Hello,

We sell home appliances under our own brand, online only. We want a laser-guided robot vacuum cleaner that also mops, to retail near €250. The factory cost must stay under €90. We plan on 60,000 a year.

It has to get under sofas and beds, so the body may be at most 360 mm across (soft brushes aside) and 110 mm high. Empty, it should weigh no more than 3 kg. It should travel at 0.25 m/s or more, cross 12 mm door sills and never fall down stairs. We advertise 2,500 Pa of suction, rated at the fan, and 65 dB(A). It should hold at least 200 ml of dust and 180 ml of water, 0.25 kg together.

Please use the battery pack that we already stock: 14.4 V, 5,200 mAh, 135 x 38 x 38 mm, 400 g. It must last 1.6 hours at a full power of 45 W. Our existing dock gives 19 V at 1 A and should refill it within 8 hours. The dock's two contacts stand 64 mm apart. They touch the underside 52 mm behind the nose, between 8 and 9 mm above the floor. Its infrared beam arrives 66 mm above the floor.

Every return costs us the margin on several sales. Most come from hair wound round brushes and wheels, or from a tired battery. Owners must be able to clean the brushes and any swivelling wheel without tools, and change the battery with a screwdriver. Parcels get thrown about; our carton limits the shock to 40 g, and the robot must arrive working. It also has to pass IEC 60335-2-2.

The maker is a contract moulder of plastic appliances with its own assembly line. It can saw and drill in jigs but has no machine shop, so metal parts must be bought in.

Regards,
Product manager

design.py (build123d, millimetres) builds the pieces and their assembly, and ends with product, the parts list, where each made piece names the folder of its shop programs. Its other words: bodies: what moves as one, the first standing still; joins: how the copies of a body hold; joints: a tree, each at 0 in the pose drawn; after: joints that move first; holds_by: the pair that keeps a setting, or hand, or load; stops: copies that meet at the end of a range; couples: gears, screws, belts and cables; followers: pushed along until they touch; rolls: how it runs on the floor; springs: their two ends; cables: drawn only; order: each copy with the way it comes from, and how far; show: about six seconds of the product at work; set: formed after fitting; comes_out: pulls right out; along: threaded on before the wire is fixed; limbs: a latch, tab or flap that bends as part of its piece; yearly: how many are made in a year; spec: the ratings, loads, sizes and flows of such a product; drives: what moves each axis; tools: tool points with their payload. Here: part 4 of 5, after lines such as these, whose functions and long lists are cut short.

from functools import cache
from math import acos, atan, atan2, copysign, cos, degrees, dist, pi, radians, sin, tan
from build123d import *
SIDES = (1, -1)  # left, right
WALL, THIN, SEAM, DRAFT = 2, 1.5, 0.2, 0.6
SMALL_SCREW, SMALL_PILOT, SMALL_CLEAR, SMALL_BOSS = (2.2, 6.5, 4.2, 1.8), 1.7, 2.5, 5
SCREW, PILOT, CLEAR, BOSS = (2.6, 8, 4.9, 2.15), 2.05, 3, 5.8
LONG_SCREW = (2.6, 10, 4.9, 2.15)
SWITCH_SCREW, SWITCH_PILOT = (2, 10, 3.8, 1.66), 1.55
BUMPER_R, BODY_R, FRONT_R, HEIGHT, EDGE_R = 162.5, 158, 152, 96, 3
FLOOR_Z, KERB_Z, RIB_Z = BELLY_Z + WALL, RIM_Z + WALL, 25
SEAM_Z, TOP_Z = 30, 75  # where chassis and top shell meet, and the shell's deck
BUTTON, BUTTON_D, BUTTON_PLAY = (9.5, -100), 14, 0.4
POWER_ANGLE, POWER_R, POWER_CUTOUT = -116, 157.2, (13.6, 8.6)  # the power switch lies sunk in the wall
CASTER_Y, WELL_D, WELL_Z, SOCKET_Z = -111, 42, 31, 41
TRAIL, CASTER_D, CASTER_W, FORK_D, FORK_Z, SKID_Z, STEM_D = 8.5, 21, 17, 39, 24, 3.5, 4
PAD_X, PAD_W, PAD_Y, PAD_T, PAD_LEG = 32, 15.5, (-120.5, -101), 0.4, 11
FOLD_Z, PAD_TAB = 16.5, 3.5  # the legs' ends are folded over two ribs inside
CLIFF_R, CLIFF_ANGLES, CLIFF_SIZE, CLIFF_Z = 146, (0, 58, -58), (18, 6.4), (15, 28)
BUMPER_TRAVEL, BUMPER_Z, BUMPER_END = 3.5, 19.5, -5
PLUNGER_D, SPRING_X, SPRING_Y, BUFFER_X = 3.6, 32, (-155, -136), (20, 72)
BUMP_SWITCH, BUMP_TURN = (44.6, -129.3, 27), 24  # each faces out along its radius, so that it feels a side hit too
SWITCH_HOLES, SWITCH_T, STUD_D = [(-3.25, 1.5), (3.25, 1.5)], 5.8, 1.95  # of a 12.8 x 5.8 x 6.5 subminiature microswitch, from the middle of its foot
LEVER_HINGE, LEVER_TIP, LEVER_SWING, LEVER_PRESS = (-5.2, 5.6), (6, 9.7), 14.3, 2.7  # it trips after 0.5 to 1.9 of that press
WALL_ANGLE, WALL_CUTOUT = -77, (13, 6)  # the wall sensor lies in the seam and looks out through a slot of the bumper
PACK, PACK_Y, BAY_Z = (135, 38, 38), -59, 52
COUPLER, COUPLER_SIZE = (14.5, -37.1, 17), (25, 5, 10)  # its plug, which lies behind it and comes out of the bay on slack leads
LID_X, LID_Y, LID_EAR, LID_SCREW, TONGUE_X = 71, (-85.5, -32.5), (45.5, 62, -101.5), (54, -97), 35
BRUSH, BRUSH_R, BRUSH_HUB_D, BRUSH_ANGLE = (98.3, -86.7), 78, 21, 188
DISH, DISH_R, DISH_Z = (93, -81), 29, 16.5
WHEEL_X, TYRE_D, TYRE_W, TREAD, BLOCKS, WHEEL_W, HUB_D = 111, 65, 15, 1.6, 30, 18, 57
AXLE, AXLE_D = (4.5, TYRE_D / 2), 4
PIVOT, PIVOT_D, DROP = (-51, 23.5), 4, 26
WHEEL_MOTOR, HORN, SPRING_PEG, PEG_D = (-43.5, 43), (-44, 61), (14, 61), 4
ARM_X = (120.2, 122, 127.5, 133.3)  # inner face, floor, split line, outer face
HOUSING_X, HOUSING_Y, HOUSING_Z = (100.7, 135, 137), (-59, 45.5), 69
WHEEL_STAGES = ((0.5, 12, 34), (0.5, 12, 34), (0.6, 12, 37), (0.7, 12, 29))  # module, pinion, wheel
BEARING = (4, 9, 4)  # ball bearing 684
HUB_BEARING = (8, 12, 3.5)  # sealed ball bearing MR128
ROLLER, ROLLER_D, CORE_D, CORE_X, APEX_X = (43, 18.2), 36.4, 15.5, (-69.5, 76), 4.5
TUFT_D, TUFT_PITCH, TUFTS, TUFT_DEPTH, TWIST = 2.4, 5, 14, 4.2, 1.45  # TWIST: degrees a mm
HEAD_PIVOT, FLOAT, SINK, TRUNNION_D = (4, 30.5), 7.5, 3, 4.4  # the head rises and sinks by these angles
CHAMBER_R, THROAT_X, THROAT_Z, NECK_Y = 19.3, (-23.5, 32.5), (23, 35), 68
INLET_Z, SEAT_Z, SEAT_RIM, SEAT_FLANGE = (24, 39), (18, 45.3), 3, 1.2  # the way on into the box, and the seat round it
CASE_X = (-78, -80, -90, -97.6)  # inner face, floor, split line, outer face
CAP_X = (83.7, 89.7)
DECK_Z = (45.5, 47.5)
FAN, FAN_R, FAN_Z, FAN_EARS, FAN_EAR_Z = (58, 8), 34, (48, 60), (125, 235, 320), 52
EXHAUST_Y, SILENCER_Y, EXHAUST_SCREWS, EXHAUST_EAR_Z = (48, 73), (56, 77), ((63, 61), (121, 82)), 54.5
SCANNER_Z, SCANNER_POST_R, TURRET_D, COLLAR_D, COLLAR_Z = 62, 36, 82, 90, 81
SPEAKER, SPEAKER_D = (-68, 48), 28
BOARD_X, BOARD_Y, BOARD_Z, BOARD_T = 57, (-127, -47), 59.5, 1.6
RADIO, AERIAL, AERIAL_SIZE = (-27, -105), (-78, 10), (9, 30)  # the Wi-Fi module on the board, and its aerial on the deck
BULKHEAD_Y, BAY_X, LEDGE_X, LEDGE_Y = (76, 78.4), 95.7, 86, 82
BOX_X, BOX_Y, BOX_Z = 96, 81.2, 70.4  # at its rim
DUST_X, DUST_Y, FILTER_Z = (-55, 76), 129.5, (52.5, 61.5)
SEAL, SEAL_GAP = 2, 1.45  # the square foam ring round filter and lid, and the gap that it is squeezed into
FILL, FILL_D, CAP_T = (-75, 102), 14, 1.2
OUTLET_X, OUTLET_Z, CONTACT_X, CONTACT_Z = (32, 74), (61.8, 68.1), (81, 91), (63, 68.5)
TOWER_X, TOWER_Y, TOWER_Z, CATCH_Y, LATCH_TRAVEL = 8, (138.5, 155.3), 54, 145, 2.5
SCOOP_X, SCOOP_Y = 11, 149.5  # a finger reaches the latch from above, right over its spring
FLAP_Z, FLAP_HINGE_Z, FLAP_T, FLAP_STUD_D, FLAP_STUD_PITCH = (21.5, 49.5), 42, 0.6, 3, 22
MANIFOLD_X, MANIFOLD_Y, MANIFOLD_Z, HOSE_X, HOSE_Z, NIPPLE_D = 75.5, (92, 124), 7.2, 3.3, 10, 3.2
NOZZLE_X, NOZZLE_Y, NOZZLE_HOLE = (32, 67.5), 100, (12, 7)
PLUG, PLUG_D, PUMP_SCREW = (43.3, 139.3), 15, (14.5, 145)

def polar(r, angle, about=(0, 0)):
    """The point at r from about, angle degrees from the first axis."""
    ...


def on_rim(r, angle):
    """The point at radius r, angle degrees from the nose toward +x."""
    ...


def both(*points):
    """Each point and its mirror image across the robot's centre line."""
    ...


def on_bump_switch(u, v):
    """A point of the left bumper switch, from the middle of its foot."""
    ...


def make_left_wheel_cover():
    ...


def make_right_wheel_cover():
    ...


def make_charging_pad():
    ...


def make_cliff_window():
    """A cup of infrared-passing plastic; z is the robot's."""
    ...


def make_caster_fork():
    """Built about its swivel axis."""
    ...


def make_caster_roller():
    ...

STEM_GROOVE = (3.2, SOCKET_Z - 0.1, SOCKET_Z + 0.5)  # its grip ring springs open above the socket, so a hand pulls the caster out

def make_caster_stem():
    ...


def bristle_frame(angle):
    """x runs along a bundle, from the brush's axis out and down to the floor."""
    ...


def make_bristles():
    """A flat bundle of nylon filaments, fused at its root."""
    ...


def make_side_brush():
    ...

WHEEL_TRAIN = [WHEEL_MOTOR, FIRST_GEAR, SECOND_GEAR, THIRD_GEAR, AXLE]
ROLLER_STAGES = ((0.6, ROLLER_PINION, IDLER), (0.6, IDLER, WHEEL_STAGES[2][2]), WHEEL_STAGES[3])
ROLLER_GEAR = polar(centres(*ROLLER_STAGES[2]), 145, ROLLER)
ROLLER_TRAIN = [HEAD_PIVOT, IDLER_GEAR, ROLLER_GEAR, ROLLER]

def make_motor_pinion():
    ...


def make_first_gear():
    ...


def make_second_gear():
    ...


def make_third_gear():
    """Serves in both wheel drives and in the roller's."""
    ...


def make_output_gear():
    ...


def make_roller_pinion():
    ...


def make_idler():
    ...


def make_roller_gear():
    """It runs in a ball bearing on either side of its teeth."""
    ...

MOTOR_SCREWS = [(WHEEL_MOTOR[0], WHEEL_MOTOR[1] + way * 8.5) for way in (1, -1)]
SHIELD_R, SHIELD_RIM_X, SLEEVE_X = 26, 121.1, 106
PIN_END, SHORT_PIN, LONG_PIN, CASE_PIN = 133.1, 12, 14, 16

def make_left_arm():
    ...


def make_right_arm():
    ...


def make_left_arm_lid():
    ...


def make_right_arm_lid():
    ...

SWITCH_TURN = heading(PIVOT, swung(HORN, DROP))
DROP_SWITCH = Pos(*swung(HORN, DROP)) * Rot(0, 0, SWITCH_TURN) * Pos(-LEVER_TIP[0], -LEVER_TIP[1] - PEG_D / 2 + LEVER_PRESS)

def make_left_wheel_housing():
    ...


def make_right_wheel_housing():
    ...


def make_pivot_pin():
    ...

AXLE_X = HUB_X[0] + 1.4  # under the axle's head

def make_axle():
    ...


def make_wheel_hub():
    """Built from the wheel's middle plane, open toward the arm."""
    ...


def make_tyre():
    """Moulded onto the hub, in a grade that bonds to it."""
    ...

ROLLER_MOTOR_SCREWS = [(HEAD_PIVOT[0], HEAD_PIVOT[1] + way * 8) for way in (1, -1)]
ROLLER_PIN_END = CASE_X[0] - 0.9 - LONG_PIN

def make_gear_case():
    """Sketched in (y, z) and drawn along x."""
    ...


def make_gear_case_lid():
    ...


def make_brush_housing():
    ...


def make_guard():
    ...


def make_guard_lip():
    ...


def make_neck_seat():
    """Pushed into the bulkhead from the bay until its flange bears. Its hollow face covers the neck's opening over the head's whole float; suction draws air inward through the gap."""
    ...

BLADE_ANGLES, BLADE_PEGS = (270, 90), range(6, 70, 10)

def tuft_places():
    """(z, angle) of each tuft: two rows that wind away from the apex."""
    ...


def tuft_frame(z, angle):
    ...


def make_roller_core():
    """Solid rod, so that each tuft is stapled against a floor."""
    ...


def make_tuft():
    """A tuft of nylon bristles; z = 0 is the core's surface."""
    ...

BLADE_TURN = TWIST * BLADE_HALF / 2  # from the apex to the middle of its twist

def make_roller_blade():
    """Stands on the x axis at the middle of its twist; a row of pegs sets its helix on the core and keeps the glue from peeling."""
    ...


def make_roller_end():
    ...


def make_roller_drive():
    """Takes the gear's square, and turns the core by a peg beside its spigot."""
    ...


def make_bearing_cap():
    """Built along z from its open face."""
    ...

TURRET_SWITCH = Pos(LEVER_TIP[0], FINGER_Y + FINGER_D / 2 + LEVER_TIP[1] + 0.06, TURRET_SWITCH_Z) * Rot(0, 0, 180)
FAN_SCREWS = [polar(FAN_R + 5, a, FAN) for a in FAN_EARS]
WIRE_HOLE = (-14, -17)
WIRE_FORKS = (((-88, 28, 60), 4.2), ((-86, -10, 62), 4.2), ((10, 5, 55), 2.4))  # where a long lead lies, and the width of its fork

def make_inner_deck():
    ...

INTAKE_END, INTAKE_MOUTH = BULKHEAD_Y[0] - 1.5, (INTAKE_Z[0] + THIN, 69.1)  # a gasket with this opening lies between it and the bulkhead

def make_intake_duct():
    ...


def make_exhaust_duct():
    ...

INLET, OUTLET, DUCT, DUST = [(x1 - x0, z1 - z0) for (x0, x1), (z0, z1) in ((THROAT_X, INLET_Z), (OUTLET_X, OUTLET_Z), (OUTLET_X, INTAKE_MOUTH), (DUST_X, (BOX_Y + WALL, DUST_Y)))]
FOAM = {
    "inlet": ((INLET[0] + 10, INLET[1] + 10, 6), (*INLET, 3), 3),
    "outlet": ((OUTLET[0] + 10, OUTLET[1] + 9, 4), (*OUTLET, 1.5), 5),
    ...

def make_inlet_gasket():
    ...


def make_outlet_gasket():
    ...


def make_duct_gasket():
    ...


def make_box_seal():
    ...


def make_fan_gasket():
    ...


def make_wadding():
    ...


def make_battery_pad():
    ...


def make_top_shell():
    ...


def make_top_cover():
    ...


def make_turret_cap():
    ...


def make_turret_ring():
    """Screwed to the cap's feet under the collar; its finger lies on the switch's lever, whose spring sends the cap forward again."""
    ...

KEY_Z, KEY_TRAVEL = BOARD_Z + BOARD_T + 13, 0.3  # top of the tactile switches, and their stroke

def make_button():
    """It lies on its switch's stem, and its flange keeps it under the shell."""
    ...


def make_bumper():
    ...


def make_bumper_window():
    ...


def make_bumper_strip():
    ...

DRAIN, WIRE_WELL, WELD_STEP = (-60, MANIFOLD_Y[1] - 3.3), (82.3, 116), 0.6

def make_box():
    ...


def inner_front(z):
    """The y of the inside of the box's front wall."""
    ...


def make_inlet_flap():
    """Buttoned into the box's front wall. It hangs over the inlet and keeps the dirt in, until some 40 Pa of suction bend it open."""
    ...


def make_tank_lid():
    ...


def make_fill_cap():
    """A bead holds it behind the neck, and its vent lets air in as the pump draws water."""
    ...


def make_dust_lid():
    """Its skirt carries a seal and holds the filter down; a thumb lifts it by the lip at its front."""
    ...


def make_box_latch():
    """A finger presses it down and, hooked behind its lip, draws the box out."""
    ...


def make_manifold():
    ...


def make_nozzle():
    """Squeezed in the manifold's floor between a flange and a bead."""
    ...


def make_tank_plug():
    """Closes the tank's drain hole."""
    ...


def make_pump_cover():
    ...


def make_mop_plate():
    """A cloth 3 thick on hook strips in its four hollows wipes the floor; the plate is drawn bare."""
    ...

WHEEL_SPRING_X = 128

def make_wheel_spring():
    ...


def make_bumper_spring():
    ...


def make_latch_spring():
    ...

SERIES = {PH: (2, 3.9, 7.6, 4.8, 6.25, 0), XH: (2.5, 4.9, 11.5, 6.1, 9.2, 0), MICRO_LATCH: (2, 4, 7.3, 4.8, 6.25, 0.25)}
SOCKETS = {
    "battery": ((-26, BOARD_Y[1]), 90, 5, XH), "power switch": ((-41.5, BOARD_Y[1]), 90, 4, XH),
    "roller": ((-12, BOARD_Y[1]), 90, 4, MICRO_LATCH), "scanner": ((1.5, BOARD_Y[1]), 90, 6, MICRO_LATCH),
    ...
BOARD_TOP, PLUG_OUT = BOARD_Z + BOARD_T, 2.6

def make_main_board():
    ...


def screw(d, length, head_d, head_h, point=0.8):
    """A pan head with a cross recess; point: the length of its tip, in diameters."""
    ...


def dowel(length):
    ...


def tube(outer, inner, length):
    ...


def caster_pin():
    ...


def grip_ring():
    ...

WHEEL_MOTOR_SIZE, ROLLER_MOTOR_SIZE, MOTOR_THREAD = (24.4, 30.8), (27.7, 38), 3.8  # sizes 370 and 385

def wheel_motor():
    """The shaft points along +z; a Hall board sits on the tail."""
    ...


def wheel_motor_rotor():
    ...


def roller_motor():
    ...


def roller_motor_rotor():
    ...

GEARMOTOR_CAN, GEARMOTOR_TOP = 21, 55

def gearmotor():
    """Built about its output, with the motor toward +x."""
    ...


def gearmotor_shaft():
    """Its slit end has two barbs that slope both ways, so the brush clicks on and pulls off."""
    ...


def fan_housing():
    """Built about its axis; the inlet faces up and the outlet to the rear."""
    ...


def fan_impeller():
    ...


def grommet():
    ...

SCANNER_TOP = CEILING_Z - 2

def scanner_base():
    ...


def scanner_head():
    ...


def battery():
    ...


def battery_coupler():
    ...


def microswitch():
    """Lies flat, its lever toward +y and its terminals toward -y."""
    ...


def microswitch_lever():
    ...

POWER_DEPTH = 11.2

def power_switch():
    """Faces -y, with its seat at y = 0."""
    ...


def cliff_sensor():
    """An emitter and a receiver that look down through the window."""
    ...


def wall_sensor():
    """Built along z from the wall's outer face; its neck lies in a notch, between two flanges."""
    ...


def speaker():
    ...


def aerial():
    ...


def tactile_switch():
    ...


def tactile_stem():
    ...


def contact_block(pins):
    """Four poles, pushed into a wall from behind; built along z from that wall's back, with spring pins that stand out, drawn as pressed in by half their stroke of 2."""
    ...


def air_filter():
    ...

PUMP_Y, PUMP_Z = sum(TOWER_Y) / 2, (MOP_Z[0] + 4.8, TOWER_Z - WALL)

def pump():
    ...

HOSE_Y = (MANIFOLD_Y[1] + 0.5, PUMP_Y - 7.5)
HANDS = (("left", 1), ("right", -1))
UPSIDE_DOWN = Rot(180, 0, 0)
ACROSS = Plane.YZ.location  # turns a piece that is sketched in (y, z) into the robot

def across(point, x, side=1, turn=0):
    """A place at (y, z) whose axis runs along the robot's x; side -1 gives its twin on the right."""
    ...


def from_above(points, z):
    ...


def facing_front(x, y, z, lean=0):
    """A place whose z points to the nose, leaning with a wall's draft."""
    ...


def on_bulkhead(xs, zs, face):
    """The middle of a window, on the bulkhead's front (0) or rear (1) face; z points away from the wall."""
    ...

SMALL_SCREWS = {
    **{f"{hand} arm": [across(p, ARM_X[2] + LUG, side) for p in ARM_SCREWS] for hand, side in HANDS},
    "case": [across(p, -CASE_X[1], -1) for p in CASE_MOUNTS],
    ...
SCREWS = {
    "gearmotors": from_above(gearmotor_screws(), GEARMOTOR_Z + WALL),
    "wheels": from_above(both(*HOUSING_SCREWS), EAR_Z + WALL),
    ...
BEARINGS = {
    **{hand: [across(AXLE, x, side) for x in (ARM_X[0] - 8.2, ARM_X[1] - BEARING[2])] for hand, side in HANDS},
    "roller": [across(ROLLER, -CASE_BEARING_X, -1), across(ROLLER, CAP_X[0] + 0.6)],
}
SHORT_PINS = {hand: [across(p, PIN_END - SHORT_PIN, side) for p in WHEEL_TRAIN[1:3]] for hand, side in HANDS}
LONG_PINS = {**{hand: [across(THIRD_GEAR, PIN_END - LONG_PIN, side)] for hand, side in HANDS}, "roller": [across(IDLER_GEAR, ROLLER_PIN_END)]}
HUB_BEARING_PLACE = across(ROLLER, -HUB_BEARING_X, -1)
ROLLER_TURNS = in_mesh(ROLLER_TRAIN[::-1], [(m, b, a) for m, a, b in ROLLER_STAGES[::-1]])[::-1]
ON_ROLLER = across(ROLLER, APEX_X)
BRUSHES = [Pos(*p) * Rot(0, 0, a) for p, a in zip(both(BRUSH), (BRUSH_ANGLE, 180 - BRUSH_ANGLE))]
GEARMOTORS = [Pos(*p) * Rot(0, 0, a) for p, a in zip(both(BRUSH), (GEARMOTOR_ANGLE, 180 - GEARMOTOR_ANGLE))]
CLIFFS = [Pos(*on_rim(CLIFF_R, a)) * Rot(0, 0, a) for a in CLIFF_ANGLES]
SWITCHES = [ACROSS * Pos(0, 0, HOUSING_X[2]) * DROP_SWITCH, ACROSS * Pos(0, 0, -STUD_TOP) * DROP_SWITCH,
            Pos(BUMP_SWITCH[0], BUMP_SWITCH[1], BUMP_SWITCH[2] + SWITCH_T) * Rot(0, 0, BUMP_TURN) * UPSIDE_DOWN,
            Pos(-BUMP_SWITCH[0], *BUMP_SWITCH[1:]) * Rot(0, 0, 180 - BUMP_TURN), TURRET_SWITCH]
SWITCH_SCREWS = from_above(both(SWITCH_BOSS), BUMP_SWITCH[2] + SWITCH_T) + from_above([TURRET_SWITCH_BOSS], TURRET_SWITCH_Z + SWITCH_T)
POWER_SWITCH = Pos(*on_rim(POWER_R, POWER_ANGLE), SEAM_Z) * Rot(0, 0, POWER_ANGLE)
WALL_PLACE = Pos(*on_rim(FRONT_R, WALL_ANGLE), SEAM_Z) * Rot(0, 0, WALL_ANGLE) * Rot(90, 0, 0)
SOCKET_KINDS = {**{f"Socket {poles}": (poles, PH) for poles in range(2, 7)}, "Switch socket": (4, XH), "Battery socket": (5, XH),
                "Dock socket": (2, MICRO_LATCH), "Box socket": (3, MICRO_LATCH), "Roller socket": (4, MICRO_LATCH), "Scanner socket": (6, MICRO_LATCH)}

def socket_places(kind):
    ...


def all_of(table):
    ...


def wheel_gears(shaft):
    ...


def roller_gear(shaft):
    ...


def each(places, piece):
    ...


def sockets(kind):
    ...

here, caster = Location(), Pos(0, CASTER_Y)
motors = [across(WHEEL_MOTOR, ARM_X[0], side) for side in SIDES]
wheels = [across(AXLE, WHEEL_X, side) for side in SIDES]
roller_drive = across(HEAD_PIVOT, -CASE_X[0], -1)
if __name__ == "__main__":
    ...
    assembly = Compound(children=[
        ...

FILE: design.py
        here * make_left_wheel_cover(),  # Left wheel cover-1
        here * make_right_wheel_cover(),  # Right wheel cover-1
        *each([Pos(side * PAD_X, 0) for side in SIDES], make_charging_pad()),  # Charging pad
        *each(CLIFFS, make_cliff_window()),  # Cliff window
        *each(CLIFFS, cliff_sensor()),  # Cliff sensor
        Pos(0, PACK_Y, FLOOR_Z) * battery(),  # Battery-1
        Pos(*COUPLER) * battery_coupler(),  # Battery coupler-1
        Pos(0, PACK_Y, BAY_Z - FOAM["battery"][2]) * make_battery_pad(),  # Battery pad-1
        POWER_SWITCH * power_switch(),  # Power switch-1
        *each(SWITCHES, microswitch()),  # Microswitch
        *each(SWITCHES, microswitch_lever()),  # Microswitch lever
        *each(SWITCH_SCREWS, screw(*SWITCH_SCREW)),  # Switch screw
        caster * make_caster_fork(),  # Caster fork-1
        caster * make_caster_stem(),  # Caster stem-1
        caster * Pos(0, 0, STEM_GROOVE[1] + 0.12) * grip_ring(),  # Grip ring-1
        across((CASTER_Y + TRAIL, CASTER_D / 2), 0) * make_caster_roller(),  # Caster roller-1
        across((CASTER_Y + TRAIL, CASTER_D / 2), -15) * caster_pin(),  # Caster pin-1
        *each(GEARMOTORS, gearmotor()),  # Gearmotor
        *each(BRUSHES, gearmotor_shaft()),  # Gearmotor shaft
        *each(BRUSHES, make_side_brush()),  # Side brush
        *each([brush * bristle_frame(a) for brush in BRUSHES for a in (0, 120, 240)], make_bristles()),  # Bristles
        ACROSS * make_left_wheel_housing(),  # Left wheel housing-1
        ACROSS * make_right_wheel_housing(),  # Right wheel housing-1
        ACROSS * make_left_arm(),  # Left arm-1
        ACROSS * make_right_arm(),  # Right arm-1
        ACROSS * make_left_arm_lid(),  # Left arm lid-1
        ACROSS * make_right_arm_lid(),  # Right arm lid-1
        *each([across(PIVOT, SLEEVE_X - 0.2, side) for side in SIDES], make_pivot_pin()),  # Pivot pin
        *each([facing_front(side * WHEEL_SPRING_X, SPRING_PEG[0] - PEG_D / 2 - 0.1, HORN[1]) for side in SIDES], make_wheel_spring()),  # Wheel spring
        *each(motors, wheel_motor()),  # Wheel motor
        *each(motors, wheel_motor_rotor()),  # Wheel motor rotor
        *each([across(p, ARM_X[1], side) for side in SIDES for p in MOTOR_SCREWS], screw(3, 5, 5.6, 2.4, 0.12)),  # Wheel motor screw
        *each(wheel_gears(0), make_motor_pinion()),  # Motor pinion
        *each(wheel_gears(1), make_first_gear()),  # First gear
        *each(wheel_gears(2), make_second_gear()),  # Second gear
        *each([*wheel_gears(3), roller_gear(2)], make_third_gear()),  # Third gear
        *each(wheel_gears(4), make_output_gear()),  # Output gear
        *each(all_of(SHORT_PINS), dowel(SHORT_PIN)),  # Short gear pin
        *each(all_of(LONG_PINS), dowel(LONG_PIN)),  # Long gear pin
        across(ROLLER_GEAR, ROLLER_PIN_END) * dowel(CASE_PIN),  # Case gear pin-1
        *each(all_of(BEARINGS), tube(5.6, BEARING[0], BEARING[2])),  # Bearing inner ring
        *each(all_of(BEARINGS), tube(BEARING[1], 5.7, BEARING[2])),  # Bearing outer ring
        HUB_BEARING_PLACE * tube(9.4, HUB_BEARING[0], HUB_BEARING[2]),  # Hub bearing inner ring-1
        HUB_BEARING_PLACE * tube(HUB_BEARING[1], 9.5, HUB_BEARING[2]),  # Hub bearing outer ring-1
        *each([across(AXLE, AXLE_X, side) for side in SIDES], make_axle()),  # Axle
        *each(wheels, make_wheel_hub()),  # Wheel hub
        *each(wheels, make_tyre()),  # Tyre
        here * make_brush_housing(),  # Brush housing-1
        ACROSS * make_gear_case(),  # Gear case-1
        ACROSS * make_gear_case_lid(),  # Gear case lid-1
        roller_drive * roller_motor(),  # Roller motor-1
        roller_drive * Rot(0, 0, -ROLLER_TURNS[0]) * roller_motor_rotor(),  # Roller motor rotor-1
        *each([across(p, -CASE_X[1], -1) for p in ROLLER_MOTOR_SCREWS], screw(2.5, 5, 5, 2.1, 0.12)),  # Roller motor screw
        roller_gear(0) * make_roller_pinion(),  # Roller pinion-1
        roller_gear(1) * make_idler(),  # Idler-1
        roller_gear(3) * make_roller_gear(),  # Roller gear-1
        ON_ROLLER * make_roller_core(),  # Roller core-1
        ON_ROLLER * make_roller_end(),  # Roller end-1
        ON_ROLLER * make_roller_drive(),  # Roller drive-1
        *each([ON_ROLLER * Rot(0, 0, a + BLADE_TURN) for a in BLADE_ANGLES], make_roller_blade()),  # Roller blade
        *each([ON_ROLLER * tuft_frame(*place).location for place in tuft_places()], make_tuft()),  # Tuft
        across(ROLLER, CAP_X[0]) * make_bearing_cap(),  # Bearing cap-1
        here * make_guard(),  # Guard-1
        here * make_guard_lip(),  # Guard lip-1
        here * make_neck_seat(),  # Neck seat-1
        here * make_inner_deck(),  # Inner deck-1
        Pos(*FAN) * fan_housing(),  # Fan-1
        Pos(*FAN) * fan_impeller(),  # Fan impeller-1
        *each(from_above(FAN_SCREWS, FAN_EAR_Z), grommet()),  # Grommet
        *each(from_above(FAN_SCREWS, FAN_EAR_Z), tube(3.5, 2.7, 4)),  # Sleeve
        *each(from_above(FAN_SCREWS, FAN_EAR_Z + 4), screw(*LONG_SCREW)),  # Long screw
        Pos(*FAN, FAN_Z[1]) * make_fan_gasket(),  # Fan gasket-1
        here * make_intake_duct(),  # Intake duct-1
        here * make_exhaust_duct(),  # Exhaust duct-1
        Pos(122, sum(SILENCER_Y) / 2, DECK_Z[1]) * make_wadding(),  # Wadding-1
        on_bulkhead(THROAT_X, INLET_Z, 1) * Pos(0, 0, SEAT_FLANGE) * make_inlet_gasket(),  # Inlet gasket-1
        on_bulkhead(OUTLET_X, OUTLET_Z, 1) * make_outlet_gasket(),  # Outlet gasket-1
        on_bulkhead(OUTLET_X, INTAKE_MOUTH, 0) * make_duct_gasket(),  # Duct gasket-1
        on_bulkhead(CONTACT_X, CONTACT_Z, 0) * UPSIDE_DOWN * contact_block(4.7),  # Bay contacts-1
        Pos(*SPEAKER, DECK_Z[1] + 2.5) * speaker(),  # Speaker-1
        Pos(*AERIAL, DECK_Z[1]) * aerial(),  # Aerial-1
        here * scanner_base(),  # Scanner-1
        here * scanner_head(),  # Scanner head-1
        Pos(0, 0, BOARD_Z) * make_main_board(),  # Main board-1
        *sockets("Socket 2"),  # Socket 2
        *sockets("Socket 3"),  # Socket 3
        *sockets("Socket 4"),  # Socket 4
        *sockets("Socket 5"),  # Socket 5
        *sockets("Socket 6"),  # Socket 6
        *sockets("Switch socket"),  # Switch socket
        *sockets("Battery socket"),  # Battery socket
        *sockets("Dock socket"),  # Dock socket
        *sockets("Box socket"),  # Box socket
        *sockets("Roller socket"),  # Roller socket
        *sockets("Scanner socket"),  # Scanner socket
        *each(from_above(both(BUTTON), BOARD_TOP), tactile_switch()),  # Tactile switch
        *each(from_above(both(BUTTON), BOARD_TOP), tactile_stem()),  # Tactile stem
        *each(from_above(both(BUTTON), 0), make_button()),  # Button
        here * make_top_shell(),  # Top shell-1
        here * make_top_cover(),  # Top cover-1
        here * make_turret_cap(),  # Turret cap-1
        here * make_turret_ring(),  # Turret ring-1
        here * make_bumper(),  # Bumper-1
        here * make_bumper_window(),  # Bumper window-1
        here * make_bumper_strip(),  # Bumper strip-1
        WALL_PLACE * wall_sensor(),  # Wall sensor-1
        *each([facing_front(side * SPRING_X, SPRING_Y[1], SEAM_Z) for side in SIDES], make_bumper_spring()),  # Bumper spring
        here * make_box(),  # Box-1
        here * make_inlet_flap(),  # Inlet flap-1
        here * make_tank_lid(),  # Tank lid-1
        Pos(*FILL) * make_fill_cap(),  # Fill cap-1
        here * make_dust_lid(),  # Dust lid-1
        *each([Pos(sum(DUST_X) / 2, DUST_Y - DUST[1] / 2, z - SEAL) for z in (FILTER_Z[1], BOX_Z)], make_box_seal()),  # Box seal
        here * air_filter(),  # Filter-1
        here * make_box_latch(),  # Box latch-1
        Pos(0, SCOOP_Y, TOWER_Z) * make_latch_spring(),  # Latch spring-1
        facing_front(sum(CONTACT_X) / 2, BOX_Y + WALL + 0.07, sum(CONTACT_Z) / 2, DRAFT) * contact_block(1.97),  # Box contacts-1
        here * pump(),  # Pump-1
        *each([facing_front(side * HOSE_X, HOSE_Y[1], HOSE_Z) for side in SIDES], tube(4, 3, HOSE_Y[1] - HOSE_Y[0])),  # Hose
        here * make_manifold(),  # Manifold-1
        *each(from_above(both(*[(x, NOZZLE_Y) for x in NOZZLE_X]), 0), make_nozzle()),  # Nozzle
        Pos(*PLUG) * make_tank_plug(),  # Tank plug-1
        here * make_pump_cover(),  # Pump cover-1
        here * make_mop_plate(),  # Mop plate-1
        *each(all_of(SMALL_SCREWS), screw(*SMALL_SCREW)),  # Small screw
        *each(all_of(SCREWS), screw(*SCREW)),  # Screw
    ])


# ---------------------------------------------------------------- the product
BLACK, GLOSS, WHITE, SMOKE = "#2d2d2f plastic", "#17171a plastic", "#e9e6dc plastic", "#454548 plastic"

MADE = {
    ("ABS", BLACK): ["Chassis", "Battery cover", "Left wheel cover", "Right wheel cover", "Bumper strip", "Inner deck", "Intake duct", "Exhaust duct",
                     "Brush housing", "Gear case lid", "Guard", "Manifold", "Neck seat", "Turret ring"],
    ("ABS", GLOSS): ["Left wheel housing", "Right wheel housing", "Wheel hub", "Button"],
    ("ABS", "#353537 plastic"): ["Mop plate", "Roller end", "Roller drive"],
    ("ABS", SMOKE): ["Box", "Tank lid", "Dust lid"],
    ("ABS", "#b4b4b6 plastic"): ["Roller core"],
    ("PC-ABS", BLACK): ["Top shell", "Bumper", "Turret cap"],
    ("PC-ABS", GLOSS): ["Top cover"],
    ("PC", "#2b2034 plastic"): ["Cliff window", "Bumper window"],
    ("PC", SMOKE): ["Pump cover"],
    ("PA6-GF30", GLOSS): ["Left arm", "Right arm", "Left arm lid", "Right arm lid"],
    ("acetal (POM)", WHITE): ["Motor pinion", "First gear", "Second gear", "Third gear", "Output gear", "Roller pinion", "Idler", "Roller gear"],
    ("acetal (POM)", GLOSS): ["Caster fork", "Box latch", "Bearing cap"],
    ("acetal (POM)", "#323234 plastic"): ["Side brush"],
    ("PA6", "#323234 plastic"): ["Caster roller"],
    ("PA6", BLACK): ["Gear case"],
    ("TPE", "#5c5c5e rubber"): ["Tyre"],
    ("rubber NR", "#77777a rubber"): ["Roller blade"],
    ("rubber EPDM", "#58585a rubber"): ["Guard lip"],
    ("silicone", "#1c1c1e rubber"): ["Nozzle", "Tank plug", "Fill cap", "Inlet flap"],
    ("foam", "dark grey foam"): ["Inlet gasket", "Outlet gasket", "Duct gasket", "Fan gasket", "Box seal", "Wadding", "Battery pad"],
    ("brass C260", "nickel"): ["Charging pad"],
    ("cold-heading steel C10C", "zinc steel"): ["Axle", "Pivot pin", "Caster stem"],
    ("spring steel", "steel"): ["Wheel spring", "Bumper spring", "Latch spring"],
    ("FR4", "green"): ["Main board"],
}
SET_AFTER_FITTING = ("Charging pad", "Left wheel housing", "Right wheel housing")


def bought(name, finish, material, grams, **more):
    return {"bought": name, "finish": finish, "material": material, "grams": grams, **more}


def motor_threads(d, pitch, spacing):
    return [{"male": False, "d": d, "pitch": pitch, "from": [0, y, 0], "to": [0, y, -MOTOR_THREAD]} for y in (spacing / 2, -spacing / 2)]


WHEEL_MOTOR_NAME = "brushed DC motor 370, 12 V 3 W 5300 rpm, with magnet disc and Hall encoder"
ROLLER_MOTOR_NAME = "brushed DC motor 385, 14.4 V 12 W 8300 rpm"
GEARMOTOR_NAME = "geared DC motor 14.4 V 1.5 W, 40:1, 160 rpm, for a side brush"
FAN_NAME = "brushless fan motor 14.4 V 24 W, 21000 rpm, with driver, impeller and scroll, 3000 Pa"
SCANNER_NAME = "360 degree laser scanner 5 V 1.5 W with motor, belt and inductive coupling"
KEY_NAME = "tactile switch 6 x 6 x 13 with snap dome, 12 V 50 mA"
SWITCH_NAME = "subminiature lever microswitch 12.8 x 5.8 x 6.5, 30 V 0.1 A, operating position 7.0 +-0.7"
HUB_BEARING_NAME = "ball bearing MR128-2RS, 8 x 12 x 3.5"
BOUGHT = {
    "Small screw": {"bought": "TAPPING 2.2x6.5"}, "Screw": {"bought": "TAPPING 2.6x8"}, "Long screw": {"bought": "TAPPING 2.6x10"}, "Switch screw": {"bought": "TAPPING 2x10"},
    "Wheel motor screw": {"bought": "ISO7045 M3x5"}, "Roller motor screw": {"bought": "ISO7045 M2.5x5"},  # both with a locking patch on the thread
    "Short gear pin": {"bought": "ISO2338 2x12"}, "Long gear pin": {"bought": "ISO2338 2x14"}, "Case gear pin": {"bought": "ISO2338 2x16"},
    "Caster pin": bought("hinge pin 2 x 30 with one knurled end", "zinc steel", "steel", 0.7),
    "Grip ring": bought("open wire grip ring 4.6 x 0.45 for a stem of 4", "steel", "spring steel", 0.02, flexible=True),
    "Sleeve": bought("spacer sleeve 2.7 x 3.5 x 4", "zinc steel", "steel", 0.1),
    "Bearing inner ring": {"bought": "BEARING 684"}, "Bearing outer ring": {"bought": "BEARING 684"},
    "Hub bearing inner ring": bought(HUB_BEARING_NAME, "steel", "steel", 0.4), "Hub bearing outer ring": bought(HUB_BEARING_NAME, "steel", "steel", 0.7),
    "Wheel motor": bought(WHEEL_MOTOR_NAME, "zinc steel", "steel", 42, threads=motor_threads(3, 0.5, 17)),
    "Wheel motor rotor": bought(WHEEL_MOTOR_NAME, "steel", "steel", 16),
    "Roller motor": bought(ROLLER_MOTOR_NAME, "zinc steel", "steel", 56, threads=motor_threads(2.5, 0.45, 16)),
    "Roller motor rotor": bought(ROLLER_MOTOR_NAME, "steel", "steel", 24),
    "Gearmotor": bought(GEARMOTOR_NAME, GLOSS, "ABS", 44), "Gearmotor shaft": bought(GEARMOTOR_NAME, "black plastic", "acetal (POM)", 2),
    "Fan": bought(FAN_NAME, "#8b8f96 plastic", "PBT-GF30", 105), "Fan impeller": bought(FAN_NAME, WHITE, "PBT-GF30", 35),
    "Scanner": bought(SCANNER_NAME, GLOSS, "ABS", 110), "Scanner head": bought(SCANNER_NAME, GLOSS, "ABS", 55),
    "Battery": bought("lithium-ion battery pack 14.4 V 5200 mAh, 4S2P, with protection board and thermistor", "#2f62b5 plastic", "PVC", 400),
    "Microswitch": bought(SWITCH_NAME, "black plastic", "PBT-GF30", 0.6),
    "Microswitch lever": bought(SWITCH_NAME, "steel", "stainless spring steel 301", 0.1),
    "Battery coupler": bought("in-line connector Micro-Fit 3.0, 3 poles, 8.5 A, keyed and latched", "black plastic", "PA6", 2),
    "Power switch": bought("mini rocker switch KCD11, 24 V 6 A", "black plastic", "PA6", 2),
    "Cliff sensor": bought("infrared reflective cliff sensor module 3.3 V", "black plastic", "ABS", 1.5),
    "Wall sensor": bought("infrared reflective wall sensor module 3.3 V", "#2b2034 plastic", "PC", 1.2),
    "Speaker": bought("speaker 28 mm, 8 ohm 1 W", "zinc steel", "steel", 7),
    "Aerial": bought("stick-on Wi-Fi aerial 2.4 GHz with coaxial lead", "black plastic", "PET", 0.3),
    "Tactile switch": bought(KEY_NAME, "black plastic", "PA6", 0.3), "Tactile stem": bought(KEY_NAME, "black plastic", "PA6", 0.1),
    **{kind: bought(f"{series} side-entry connector, {poles} poles, with keyed plug", WHITE, "PA6", 0.2 * poles) for kind, (poles, series) in SOCKET_KINDS.items()},
    "Bay contacts": bought("spring-pin connector, 4 poles, 2 A", "black plastic", "PA6", 1), "Box contacts": bought("contact pad connector, 4 poles, 2 A", "black plastic", "PA6", 1),
    "Pump": bought("micro diaphragm water pump 5 V 0.6 W, 80 ml/min, with a sprung outlet valve that stays shut to 5 kPa", WHITE, "acetal (POM)", 16),
    "Hose": bought("silicone hose 3 x 4", "clear", "silicone", 0.1),
    "Filter": bought("HEPA filter cassette with mesh and foam layers and a grip, 130 x 45 x 9", "white", "ABS", 18),
    "Grommet": bought("rubber damping grommet 3.5 x 7.2 x 4", "black rubber", "rubber EPDM", 0.1),
    "Bristles": bought("nylon bristle bundle, PA66 0.2 mm filament", "#8f8f91 plastic", "PA6", 0.3, flexible=True),
    "Tuft": bought("nylon bristle tuft 2.4 mm, 0.15 mm filament", "#58585a plastic", "PA6", 0.05),
}


def copies(piece, *numbers):
    return [f"{piece}-{n}" for n in numbers]


def first(*pieces):
    return [f"{piece}-1" for piece in pieces]


def named(piece, table, role):
    """The copies that serve one purpose."""
    roles = [r for r, places in table.items() for _ in places]
    return [f"{piece}-{k}" for k, r in enumerate(roles, 1) if r == role]


def small(role):
    return named("Small screw", SMALL_SCREWS, role)


def screws(role):
    return named("Screw", SCREWS, role)


def rings(which, role):
    return named(f"Bearing {which} ring", BEARINGS, role)


def pins(role):
    return named("Short gear pin", SHORT_PINS, role) + named("Long gear pin", LONG_PINS, role)


X, Y, Z = [1, 0, 0], [0, 1, 0], [0, 0, 1]
FRONT, BELOW, LEFT, RIGHT = [0, -1, 0], [0, 0, -1], [1, 0, 0], [-1, 0, 0]


def put(names, way=None, travel=40, **more):
    names = [names] if isinstance(names, str) else names
    return {"put": names, **({"from": way, "travel": travel} if way else {}), **more}


def group(name, *steps):
    return {"group": name, "steps": list(steps)}


def hinge(name, on, at, axis, moves=None, **more):
    return {"name": name, "type": "hinge", "on": on, "moves": moves or name, "at": list(at), "axis": axis, **more}


def lever_hinge(name, place):
    """A microswitch's lever, which the switch's own spring lifts."""
    at, ahead = [(place * Pos(*LEVER_HINGE, SWITCH_T / 2 - z)).position for z in (0, 1)]
    return hinge(name, "frame", at, list(ahead - at), range=[0, LEVER_SWING])


def geared(follows, drive, stage, follower, driver):
    return {"follows": follows, "drive": drive, "ratio": -stage[2] / stage[1], "between": [follower, driver]}


def lead(d, colour, *points):
    """A cable through (place, direction), on the frame unless a body comes first."""
    through = [p if len(p) == 3 else ("frame", *p) for p in points]
    return {"d": d, "finish": f"{colour} rubber", "through": [[body, list(at), list(Vector(*way).normalized())] for body, at, way in through]}


def pair(d, colour, *points, poles=(0, 0, 0)):
    """A feed and its black return, side by side; poles: from the first point to either terminal of the part."""
    points = [p if len(p) == 3 else ("frame", *p) for p in points]
    ways = [Vector(*way).normalized() for *_, way in points]
    apart = [Vector(0, 0, 1).cross(ways[-1]).normalized() * (d / 2 + 0.12)]
    for way, following in zip(ways[-2::-1], ways[:0:-1]):
        apart.insert(0, apart[0] - (way + following) * (apart[0].dot(way) / (1 + way.dot(following))))
    if any(poles):
        apart[0] = Vector(*poles) * copysign(1, apart[0].dot(Vector(*poles)))
    return [lead(d, shade, *[(body, Vector(*at) + gap * side, way) for (body, at, way), gap in zip(points, apart)]) for shade, side in zip((colour, "black"), SIDES)]


def plug(name):
    """Where a cable enters its plug on the main board."""
    at, way, _, series = SOCKETS[name]
    return (*polar(PLUG_OUT, way, at), BOARD_TOP + SERIES[series][3] / 2), (*polar(-1, way), 0)


def side_cables(hand, side):
    """The leads that each side has; their points are given for the left."""
    def sided(*points):
        return [(*p[:-2], *[(side * x, y, z) for x, y, z in p[-2:]]) for p in points]

    terminal, inward = (DROP_SWITCH * Pos(-2.5, -3)).position, (*polar(1, BUMP_TURN + 90), 0)
    return [
        *pair(1.6, "red", *sided((f"{hand} suspension", (85, WHEEL_MOTOR[0] - 12.5, WHEEL_MOTOR[1]), FRONT), ((90, -74, 53), (0.1, -0.4, 1)), ((76, -78.5, 64), RIGHT)), plug(f"{hand} wheel")),
        *pair(0.9, "yellow", *sided(((HOUSING_X[2] + 2.9, terminal.X, terminal.Y), (0, *polar(1, SWITCH_TURN - 90))), ((140, -10, 47), Z), ((140, -10, 65.5), Z), ((134.5, -10, 71), RIGHT),
                                    ((100, -34, 70.8), (-0.6, -1, 0)), ((72, -66.5, 64), RIGHT)), plug(f"{hand} drop"), poles=(0, *polar(2.5, SWITCH_TURN))),
        *pair(1.1, "red", *sided(((76, -103, GEARMOTOR_TOP - 2), Z), ((66, -103, 63.5), RIGHT)), plug(f"{hand} brush"), poles=(0, 2, 0)),
        *pair(1.3, "white", *sided(((*on_rim(CLIFF_R, CLIFF_ANGLES[1] - 2), CLIFF_Z[1] + 2.8), Z), ((112, -88, 56), (-1, -0.4, 1)), ((90, -92.5, 63.5), RIGHT)), plug(f"{hand} cliff")),
        *pair(0.9, "yellow", *sided(((*on_bump_switch(2.5, -3), BUMP_SWITCH[2] + 2.9), inward), ((54, -113, 37), (1, 0.2, 0.7)), ((68, -112, 55), Z)), plug(f"{hand} bumper"),
              poles=(*polar(2.5, side * BUMP_TURN), 0)),
        lead(1.6, "red" if side > 0 else "black", *sided(((PAD_X, PAD_Y[0] + 2.5, FOLD_Z + PAD_T), Z), ((37, -127, 41), (0.4, -0.7, 1)), ((43, -137, 56), Z)), plug(f"{hand} pad")),
    ]


def wheel_module(hand, side):
    """Bodies, joints, joins and steps of one side: its wheel module and its side brush."""
    n, name = SIDES.index(side) + 1, hand.capitalize()
    arm, lid, housing = first(f"{name} arm", f"{name} arm lid", f"{name} wheel housing")
    motor, rotor, pinion, g1, g2, g3, output, axle, hub, tyre, pivot, spring, switch, lever, gearmotor, shaft, brush = [f"{piece}-{n}" for piece in (
        "Wheel motor", "Wheel motor rotor", "Motor pinion", "First gear", "Second gear", "Third gear", "Output gear", "Axle", "Wheel hub", "Tyre",
        "Pivot pin", "Wheel spring", "Microswitch", "Microswitch lever", "Gearmotor", "Gearmotor shaft", "Side brush")]
    motor_screws, bristles = copies("Wheel motor screw", 2 * n - 1, 2 * n), copies("Bristles", 3 * n - 2, 3 * n - 1, 3 * n)
    inner, outer, out, inward = rings("inner", hand), rings("outer", hand), [side, 0, 0], [-side, 0, 0]
    shafts = [f"{hand} {part}" for part in ("motor", "first gear", "second gear", "third gear", "wheel")]
    swing, sweep = f"{hand} suspension", f"{hand} side brush"
    levers = [(f"{hand} {role} switch", k, worked_by) for role, k, worked_by in (("drop", n, arm), ("bumper", n + 2, "Bumper-1"))]
    return {
        "bodies": {swing: [arm, lid, motor, *motor_screws, *pins(hand), *outer, *small(f"{hand} arm")], shafts[0]: [rotor, pinion], shafts[1]: [g1], shafts[2]: [g2],
                   shafts[3]: [g3], shafts[4]: [hub, tyre, axle, output, *inner], sweep: [brush, shaft, *bristles], **{name: [f"Microswitch lever-{k}"] for name, k, _ in levers}},
        # The pinion sits on a flat against a shoulder; axle and pivot pin are knurled; each bearing ring is shut in between shoulders
        "joins": [[pinion, rotor, "press"], [output, axle, "press"], [hub, axle, "press"], [tyre, hub, "overmould"], [pivot, housing, "press"], [housing, switch, "stake"],
                  *[[part, arm, "press"] for part in outer + pins(hand)], *[[r, axle, "press"] for r in inner],
                  [brush, shaft, "snap"], *[[brush, b, "overmould"] for b in bristles],
                  [f"Charging pad-{n}", "Chassis-1", "stake"]],
        "joints": [hinge(swing, "frame", (side * WHEEL_X, *PIVOT), RIGHT, range=[0, DROP], lifted=True),
                   *[hinge(s, swing, (side * WHEEL_X if p == AXLE else side * ARM_X[2], *p), X) for s, p in zip(shafts, WHEEL_TRAIN)],
                   hinge(sweep, "frame", (side * BRUSH[0], BRUSH[1], DISH_Z), [0, 0, -side]),
                   *[lever_hinge(name, SWITCHES[k - 1]) for name, k, _ in levers]],
        "followers": [{"joint": name, "between": [f"Microswitch lever-{k}", worked_by], "toward": -1} for name, k, worked_by in levers],
        "couples": [geared(shafts[k], shafts[k + 1], WHEEL_STAGES[k], *[pinion, g1, g2, g3, output][k:k + 2]) for k in (3, 2, 1, 0)],
        "stops": [{"joint": swing, "at": at, "between": [arm, housing]} for at in (0, DROP)]
                 + [{"joint": name, "at": at, "between": [f"Microswitch lever-{k}", f"Microswitch-{k}"]} for name, k, _ in levers for at in (0, LEVER_SWING)],
        "springs": [{"copy": spring, "from": ["frame", [side * WHEEL_SPRING_X, SPRING_PEG[0] - PEG_D / 2 - 0.1, HORN[1]]], "to": [swing, [side * WHEEL_SPRING_X, HORN[0] + PEG_D / 2 + 0.1, HORN[1]]]},
                    {"copy": f"Bumper spring-{n}", "from": ["frame", [side * SPRING_X, SPRING_Y[1], SEAM_Z]], "to": ["bumper", [side * SPRING_X, SPRING_Y[0], SEAM_Z]]}],
        "drives": [{"joint": shafts[4], "by": [motor, rotor], "rated": 0.12, "peak": 0.5, "speed": 530}, {"joint": sweep, "by": [gearmotor, shaft], "rated": 0.04, "peak": 0.12, "speed": 960}],
        # The axle is pressed into the first bearing while a sleeve backs its inner ring; the second follows under a punch that bears on both its rings
        "order": [group(f"{hand} wheel", put(hub), put(tyre, out, 25), put(axle, inward)),
                  group(f"{hand} arm", put(arm), put([outer[0], inner[0]], inward, 15), put(pins(hand), out, 20), put([motor, rotor], inward, 25), put(motor_screws, out, 20),
                        put(f"@{hand} wheel", inward), put([outer[1], inner[1]], out, 20), *[put(gear, out, 20) for gear in (pinion, output, g1, g2, g3)], put(lid, out, 20), put(small(f"{hand} arm"), out, 20)),
                  group(f"{hand} wheel module", put(housing), put(spring, inward), put(f"@{hand} arm", inward, 50), put(pivot, inward, 60), put([switch, lever], out, 15)),
                  group(f"{hand} brush", put(bristles), put(brush, Z, 15))],
    }


CLEANING_TIME = 5.4


def cleaning(until, seconds, **moves):
    turns = {"scanner": 6, "fan": 12, "roller": 6, "left side brush": 4, "right side brush": 4}
    return {"move": {**{joint: 360 * n * until / CLEANING_TIME for joint, n in turns.items()}, **moves}, "seconds": seconds, "steady": True}


MODULES = [wheel_module(hand, side) for hand, side in HANDS]


def of_both(key):
    return [item for module in MODULES for item in module[key]]


TUFT_NAMES = copies("Tuft", *range(1, 4 * TUFTS + 1))
SOCKET_NAMES = [name for kind in SOCKET_KINDS for name in copies(kind, *range(1, len(socket_places(kind)) + 1))]
KEYS, STEMS, BUTTONS, BLADES, HOSES, SEALS = (copies(piece, 1, 2) for piece in ("Tactile switch", "Tactile stem", "Button", "Roller blade", "Hose", "Box seal"))
PUSH_BUTTONS = list(zip(("start button", "home button"), BUTTONS, STEMS, KEYS))
WINDOWS, SENSORS, GROMMETS = (copies(piece, 1, 2, 3) for piece in ("Cliff window", "Cliff sensor", "Grommet"))
NOZZLES = copies("Nozzle", 1, 2, 3, 4)
CASE_BEARING, CAP_BEARING = zip(rings("outer", "roller"), rings("inner", "roller"))
HUB_RINGS, CASE_PINS = first("Hub bearing outer ring", "Hub bearing inner ring"), [*pins("roller"), "Case gear pin-1"]

product = {
    "name": "Laser-guided robot vacuum and mop",
    "yearly": 60000,
    "pieces": {**{name: {"folder": name.lower().replace(" ", "_"), "material": material, "finish": finish, **({"set": True} if name in SET_AFTER_FITTING else {})}
                  for (material, finish), names in MADE.items() for name in names}, **BOUGHT},
    "bodies": {
        "frame": ["Chassis-1"], **MODULES[0]["bodies"], **MODULES[1]["bodies"],
        "bumper": [*first("Bumper", "Bumper window", "Bumper strip"), *small("strip")],
        "turret": [*first("Turret cap", "Turret ring"), *small("turret")], "turret switch": ["Microswitch lever-5"],
        "caster swivel": first("Caster fork", "Caster stem", "Grip ring", "Caster pin"), "caster roller": ["Caster roller-1"],
        "brush head": [*first("Brush housing", "Gear case", "Gear case lid", "Roller motor", "Bearing cap", "Guard", "Guard lip", "Hub bearing outer ring"), *copies("Roller motor screw", 1, 2),
                       *small("case"), *small("case lid"), *CASE_PINS, *rings("outer", "roller")],
        "roller": [*first("Roller core", "Roller end", "Roller drive", "Roller gear", "Hub bearing inner ring"), *BLADES, *TUFT_NAMES, *rings("inner", "roller")],
        "roller third gear": ["Third gear-3"], "roller idler": ["Idler-1"], "roller motor": first("Roller motor rotor", "Roller pinion"),
        "fan": ["Fan impeller-1"], "scanner": ["Scanner head-1"],
        "box": [*first("Box", "Tank lid", "Dust lid", "Filter", "Latch spring", "Box contacts", "Pump", "Manifold", "Tank plug", "Fill cap", "Pump cover", "Mop plate", "Inlet flap"),
                *SEALS, *HOSES, *NOZZLES, *small("pump")],
        "box latch": ["Box latch-1"], **{name: [button, stem] for name, button, stem, _ in PUSH_BUTTONS},
    },
    "joins": [
        *of_both("joins"),
        *[[part, "Chassis-1", "glue"] for part in first("Battery pad", "Outlet gasket", "Duct gasket", "Neck seat", "Bay contacts")], ["Inlet gasket-1", "Neck seat-1", "glue"],
        ["Fan gasket-1", "Fan-1", "glue"], *[[part, "Inner deck-1", "glue"] for part in first("Wadding", "Speaker", "Aerial")],
        *[[part, "Main board-1", "solder"] for part in SOCKET_NAMES + KEYS], ["Top cover-1", "Top shell-1", "glue"],
        ["Bumper window-1", "Bumper-1", "glue"],
        ["Caster stem-1", "Caster fork-1", "press"], ["Caster pin-1", "Caster fork-1", "press"],  # both knurled
        # Each of the roller's bearings is shut in between a shoulder of its shaft and the floor of its seat; the pinion sits on a flat
        [CASE_BEARING[0], "Gear case lid-1", "press"], [CAP_BEARING[0], "Bearing cap-1", "press"],
        [CASE_BEARING[1], "Roller gear-1", "press"], [CAP_BEARING[1], "Roller end-1", "press"], ["Roller pinion-1", "Roller motor rotor-1", "press"],
        [HUB_RINGS[0], "Gear case-1", "press"], [HUB_RINGS[1], "Roller gear-1", "press"], *[[pin, "Gear case-1", "press"] for pin in CASE_PINS],
        *[[part, "Roller core-1", "glue"] for part in first("Roller end", "Roller drive") + BLADES],
        *[[t, "Roller core-1", "press"] for t in TUFT_NAMES],  # each tuft is folded round a wire staple that bites into its hole
        ["Guard-1", "Brush housing-1", "snap"], ["Guard lip-1", "Guard-1", "glue"],
        ["Tank lid-1", "Box-1", "weld"], ["Manifold-1", "Box-1", "weld"],  # ultrasonic; each ridge is drawn as moulded, sunk into the face that it melts into
        [SEALS[0], "Filter-1", "glue"], [SEALS[1], "Dust lid-1", "glue"], *[[seal, "Box-1", "press"] for seal in SEALS],
        ["Box contacts-1", "Box-1", "glue"], ["Tank plug-1", "Box-1", "press"], ["Fill cap-1", "Tank lid-1", "press"], ["Mop plate-1", "Manifold-1", "snap"],
        ["Inlet flap-1", "Box-1", "press"],
        *[[n, "Manifold-1", "press"] for n in NOZZLES], *[[h, other, "press"] for h in HOSES for other in ("Manifold-1", "Pump-1")],
    ],
    "joints": [
        *of_both("joints"),
        # Struck off centre or from the side, the bumper also rocks and shifts on its two tabs, so that the nearer switch alone trips; only its straight travel is listed
        {"name": "bumper", "type": "slide", "on": "frame", "moves": "bumper", "at": [0, -BUMPER_R, SEAM_Z], "axis": Y, "range": [0, BUMPER_TRAVEL]},
        hinge("caster swivel", "frame", (0, CASTER_Y, WELL_Z), Z),
        hinge("caster roller", "caster swivel", (0, CASTER_Y + TRAIL, CASTER_D / 2), X),
        hinge("brush head", "frame", (APEX_X, *HEAD_PIVOT), X, range=[-SINK, FLOAT], holds_by="load", lifted=True),  # it lies on the floor by its own weight, and follows it
        *[hinge(name, "brush head", (x, *p), X) for name, x, p in zip(("roller motor", "roller idler", "roller third gear", "roller"), (CASE_X[2], CASE_X[2], CASE_X[2], APEX_X), ROLLER_TRAIN)],
        hinge("fan", "frame", (*FAN, FAN_Z[0]), Z),
        hinge("scanner", "frame", (0, 0, SCANNER_TOP), Z),
        {"name": "turret", "type": "slide", "on": "frame", "moves": "turret", "at": [0, 0, COLLAR_Z], "axis": Y, "range": [0, LEVER_PRESS]},
        lever_hinge("turret switch", TURRET_SWITCH),
        {"name": "box", "type": "slide", "on": "frame", "moves": "box", "at": [0, BOX_Y, SEAM_Z], "axis": Y, "range": [0, 90], "comes_out": True, "after": {"box latch": LATCH_TRAVEL}},
        {"name": "box latch", "type": "slide", "on": "box", "moves": "box latch", "at": [0, PUMP_Y, BOX_Z], "axis": BELOW, "range": [0, LATCH_TRAVEL]},
        *[{"name": name, "type": "slide", "on": "frame", "moves": name, "at": [*at, KEY_Z], "axis": BELOW, "range": [0, KEY_TRAVEL], "holds_by": [key, stem]}
          for at, (name, _, stem, key) in zip(both(BUTTON), PUSH_BUTTONS)],
    ],
    "couples": [*of_both("couples"), geared("roller third gear", "roller", ROLLER_STAGES[2], "Third gear-3", "Roller gear-1"),
                geared("roller idler", "roller third gear", ROLLER_STAGES[1], "Idler-1", "Third gear-3"), geared("roller motor", "roller idler", ROLLER_STAGES[0], "Roller pinion-1", "Idler-1")],
    "stops": [*of_both("stops"), {"joint": "bumper", "at": 0, "between": ["Bumper strip-1", "Chassis-1"]}, {"joint": "bumper", "at": BUMPER_TRAVEL, "between": ["Bumper-1", "Chassis-1"]},
              *[{"joint": name, "at": at, "between": [stem, key]} for name, _, stem, key in PUSH_BUTTONS for at in (0, KEY_TRAVEL)],
              {"joint": "brush head", "at": -SINK, "between": ["Brush housing-1", "Chassis-1"]}, {"joint": "brush head", "at": FLOAT, "between": ["Brush housing-1", "Inner deck-1"]},
              *[{"joint": "turret", "at": at, "between": ["Turret cap-1", "Top shell-1"]} for at in (0, LEVER_PRESS)],
              *[{"joint": "turret switch", "at": at, "between": ["Microswitch lever-5", "Microswitch-5"]} for at in (0, LEVER_SWING)],
              {"joint": "box", "at": 0, "between": ["Manifold-1", "Chassis-1"]},
              {"joint": "box latch", "at": 0, "between": ["Box latch-1", "Tank lid-1"]}, {"joint": "box latch", "at": LATCH_TRAVEL, "between": ["Box latch-1", "Box-1"]}],
    "springs": [*of_both("springs"), {"copy": "Latch spring-1", "from": ["box", [0, SCOOP_Y, TOWER_Z]], "to": ["box latch", [0, SCOOP_Y, BOX_Z - WALL]]}],
    "followers": [*of_both("followers"), {"joint": "turret switch", "between": ["Microswitch lever-5", "Turret ring-1"], "toward": -1}],
    "limbs": [{"name": "inlet flap", "of": "Inlet flap-1", "box": [[THROAT_X[0] - 3, BOX_Y, FLAP_Z[0] - 1], [THROAT_X[1] + 3, BOX_Y + 5, FLAP_HINGE_Z]],
               "at": [APEX_X, inner_front(FLAP_HINGE_Z) + FLAP_T / 2, FLAP_HINGE_Z], "axis": X, "range": [0, 60]}],
    "rolls": {"along": FRONT, "wheels": [["left wheel", "Tyre-1"], ["right wheel", "Tyre-2"], ["caster roller", "Caster roller-1"]]},
    "drives": [*of_both("drives"), {"joint": "roller", "by": first("Roller motor", "Roller motor rotor"), "rated": 0.06, "peak": 0.25, "speed": 7200},
               {"joint": "fan", "by": first("Fan", "Fan impeller"), "rated": 0.008, "peak": 0.02, "speed": 126000},
               {"joint": "scanner", "by": first("Scanner", "Scanner head"), "rated": 0.004, "peak": 0.01, "speed": 1800}],
    "tools": [{"on": "Box-1", "at": [0, 115, 35], "payload_kg": 0.25}],
    # Cables and their ways
    # Each lead is a feed and a return; the signal cores of sensors, encoders, thermistor, fan and scanner lie in the feed's sleeve
    # Supply: pack 14.4 V -> coupler -> 6.3 A time-lag fuse -> power switch -> motor rail (3.2 A at full power; 7 A for under a second with every motor at its peak).
    # Logic: 5 V (TPS5430, 1.2 A drawn) from the motor rail or the dock, by a diode each, and from that 3.3 V (AMS1117, 0.8 A). So a robot with a flat pack starts on its dock.
    # Dock: 19 V 1 A over the two charging pads and a diode into a stand-alone charger (BQ24610: up to 1.1 A to 16.8 V, 0.95 A from the dock, with precharge, timer and the pack's thermistor),
    # which feeds the motor rail: the pack charges with the power switch on.
    # Wheel motors: a DRV8871 bridge each, pulsed to 12 V at most and limited to 0.7 A (0.5 N m at the wheel), which also brakes; motor and Hall encoder share a six-core lead.
    # Roller (0.9 A): a DRV8870 limited to 3.3 A (0.25 N m), over two 2 A poles a lead. Side brushes (0.1 A each) and scanner motor: a MOSFET and a diode each.
    # Two shunts show a stalled roller or brush. Fan: 1.7 A to its own driver, with PWM and speed cores.
    # Pump (0.12 A, behind a resettable 0.2 A fuse) and scanner: 5 V from a high-side MOSFET each, so the pins in the box's bay are dead unless it pumps, and the scanner is off at rest.
    # Three cliff sensors, the wall sensor, two bumper switches, the turret switch, two wheel-drop switches and the box's contacts go to inputs of the STM32;
    # lifting the robot stops the drives. Scanner (5 V, serial) and speaker (PAM8302) go to the mapping and Wi-Fi module. The power switch cuts every drive.
    "cables": [
        *side_cables(*HANDS[0]), *side_cables(*HANDS[1]),
        *[lead(1.8, colour, ((48, PACK_Y + PACK[1] / 2, 23.5 + dz), (-1, 0.4, -0.4)), ((COUPLER[0] + COUPLER_SIZE[0] / 2, COUPLER[1], COUPLER[2] + dz), RIGHT)) for colour, dz in (("red", 2), ("black", -2))],
        *pair(1.8, "red", ((COUPLER[0] - COUPLER_SIZE[0] / 2, *COUPLER[1:]), RIGHT), ((-22, COUPLER[1], 18), RIGHT), ((-TONGUE_X, -36, 32), (0, 0.15, 1)), ((-33, -33, 52), (0.3, 0, 1)), plug("battery"), poles=(0, 0, 2)),
        *pair(1.8, "red", ((*on_rim(POWER_R - POWER_DEPTH, POWER_ANGLE), SEAM_Z), (*on_rim(-1, POWER_ANGLE), 0)), ((-123, 59.5, 40), Z), ((-123, 59.5, 46), Z), ((-112, 54, 58), (1, -0.5, 0)),
              (WIRE_FORKS[0][0], FRONT), (WIRE_FORKS[1][0], FRONT), ((-70, -27, 64), X), ((-54, -30, 64), (1, -0.3, 0)), plug("power switch")),
        *pair(1.6, "red", ("brush head", (CASE_X[0] + ROLLER_MOTOR_SIZE[1] + 3.5, *HEAD_PIVOT), X), ((-25, -7.5, 31.5), (1, -1, 0.2)), ((*WIRE_HOLE, DECK_Z[0]), Z), ((-12.5, -28, 57.5), (0, -1, 0.3)),
              plug("roller"), poles=(0, 10, 0)),
        *pair(1.6, "red", ((1.5, -32.5, 63.5), FRONT), plug("scanner")),
        *pair(1.6, "red", ((*polar(FAN_R, 256, FAN), 57), (*polar(1, 256), 0)), plug("fan")),
        *pair(0.9, "red", ((SPEAKER[0] + 8, SPEAKER[1], 55.3), X), ((-15, 40, 55), (1, -0.4, 0)), (WIRE_FORKS[2][0], FRONT), ((12, -26, 57), (0, -1, 0.2)), plug("speaker")),
        *pair(0.9, "yellow", (tuple((TURRET_SWITCH * Pos(-2.5, -3, 2.9)).position), Y), ((14, 57, 62), (1, -0.2, -1)), ((16, 42, 57.5), FRONT), ((*WIRE_FORKS[2][0][:2], 57.3), FRONT),
              ((18.5, -27, 58.5), (0.2, -1, 0.2)), plug("turret"), poles=(2.5, 0, 0)),
        *pair(1.3, "white", ((5, -CLIFF_R, CLIFF_Z[1] + 2.8), Z), ((15, -145, 43), (1, 0.1, 0.4)), ((27, -139, 55), Z), plug("nose cliff")),
        *pair(1.3, "white", (tuple((WALL_PLACE * Pos(-8, 1.5, -4.3)).position), (*polar(-1, WALL_ANGLE), 0)), ((-144, -10, 38), (0.2, 1, 0.7)), ((-141, -2, 51), Z), ((-140.3, -2, 65), Z),
              ((-134.5, -2, 71), X), ((-100, -24, 70.8), (0.7, -0.7, 0)), ((-72, -54, 65), (1, -0.5, -0.1)), plug("wall")),
        lead(1.1, "black", ((AERIAL[0], AERIAL[1] - 12, DECK_Z[1] + 1.2), (0, -1, 0.1)), ((-74, -38, 58), (0.2, -1, 0.5)), ((-50, -62, 70), (1, -1, 0)), ((-26, -92, 69.5), (1, -1.3, 0)),
             ((RADIO[0] + 6, RADIO[1] + 6.5, BOARD_TOP + 3), BELOW)),
        *pair(1.3, "blue", ((sum(CONTACT_X) / 2, BULKHEAD_Y[0] - 2.4, sum(CONTACT_Z) / 2), FRONT), ((84, -30, 65), FRONT), plug("box")),
        *pair(0.8, "blue", *[("box", *p) for p in (((7.3, 145, 10.3), (1, -1, 0)), ((9.2, 135, 10.3), FRONT), ((18, 126.5, 10.3), X), ((77, 127, 9), X), ((83, 120.5, 8.5), FRONT), ((*WIRE_WELL, 13), Z),
                                                   ((85, 105, 54), (0, -0.4, 1)), ((sum(CONTACT_X) / 2, BOX_Y + WALL + 3.1, sum(CONTACT_Z) / 2), FRONT))], poles=(0, 1, 0)),
    ],
    "order": [
        *of_both("order"),
        group("caster", put("Caster fork-1"), put("Caster stem-1", BELOW), put("Grip ring-1", in_place="opened"), put("Caster roller-1", BELOW, 25), put("Caster pin-1", LEFT)),
        group("brush head", put("Gear case-1"), put(first("Roller motor", "Roller motor rotor"), LEFT, 20), put(copies("Roller motor screw", 1, 2), RIGHT, 20), put("Brush housing-1", LEFT, 70),
              put(small("case"), RIGHT, 20), put(CASE_PINS, RIGHT, 20), put(HUB_RINGS, RIGHT, 20),
              put("Roller gear-1", RIGHT), put("Roller pinion-1", RIGHT, 20), put("Third gear-3", RIGHT, 20), put("Idler-1", RIGHT, 20),
              put(list(CASE_BEARING), RIGHT, 15), put("Gear case lid-1", RIGHT, 20), put(small("case lid"), RIGHT, 20)),
        group("roller", put("Roller core-1"), *[put(t, [0, *polar(1, a)], 15) for t, (_, a) in zip(TUFT_NAMES, tuft_places())],
              *[put(b, [0, *polar(1, a + BLADE_TURN)], 30) for b, a in zip(BLADES, BLADE_ANGLES)],
              put("Roller drive-1", RIGHT, 15), put("Roller end-1", LEFT, 15), put(list(CAP_BEARING), LEFT, 10), put("Bearing cap-1", LEFT, 10)),
        group("guard", put("Guard-1"), put("Guard lip-1", BELOW, 10)),
        group("board", put("Main board-1"), put(SOCKET_NAMES, Z, 10), *[put([key, stem], Z, 10) for key, stem in zip(KEYS, STEMS)], put(BUTTONS, Z, 10)),
        group("top", put("Top shell-1"), put("Turret cap-1", Z, 10), put("Turret ring-1", BELOW, 70), put(small("turret"), BELOW, 70), put("Top cover-1", Z, 30)),
        group("bumper", put("Bumper-1"), put("Bumper window-1", FRONT, 20)),
        group("water feed", put("Manifold-1"), put(NOZZLES, BELOW, 10), put(HOSES, Y, 15), put("Pump-1", Y, 15)),

        group("filter", put("Filter-1"), put(SEALS[0], Z, 10)), group("dust lid", put("Dust lid-1"), put(SEALS[1], BELOW, 15)),
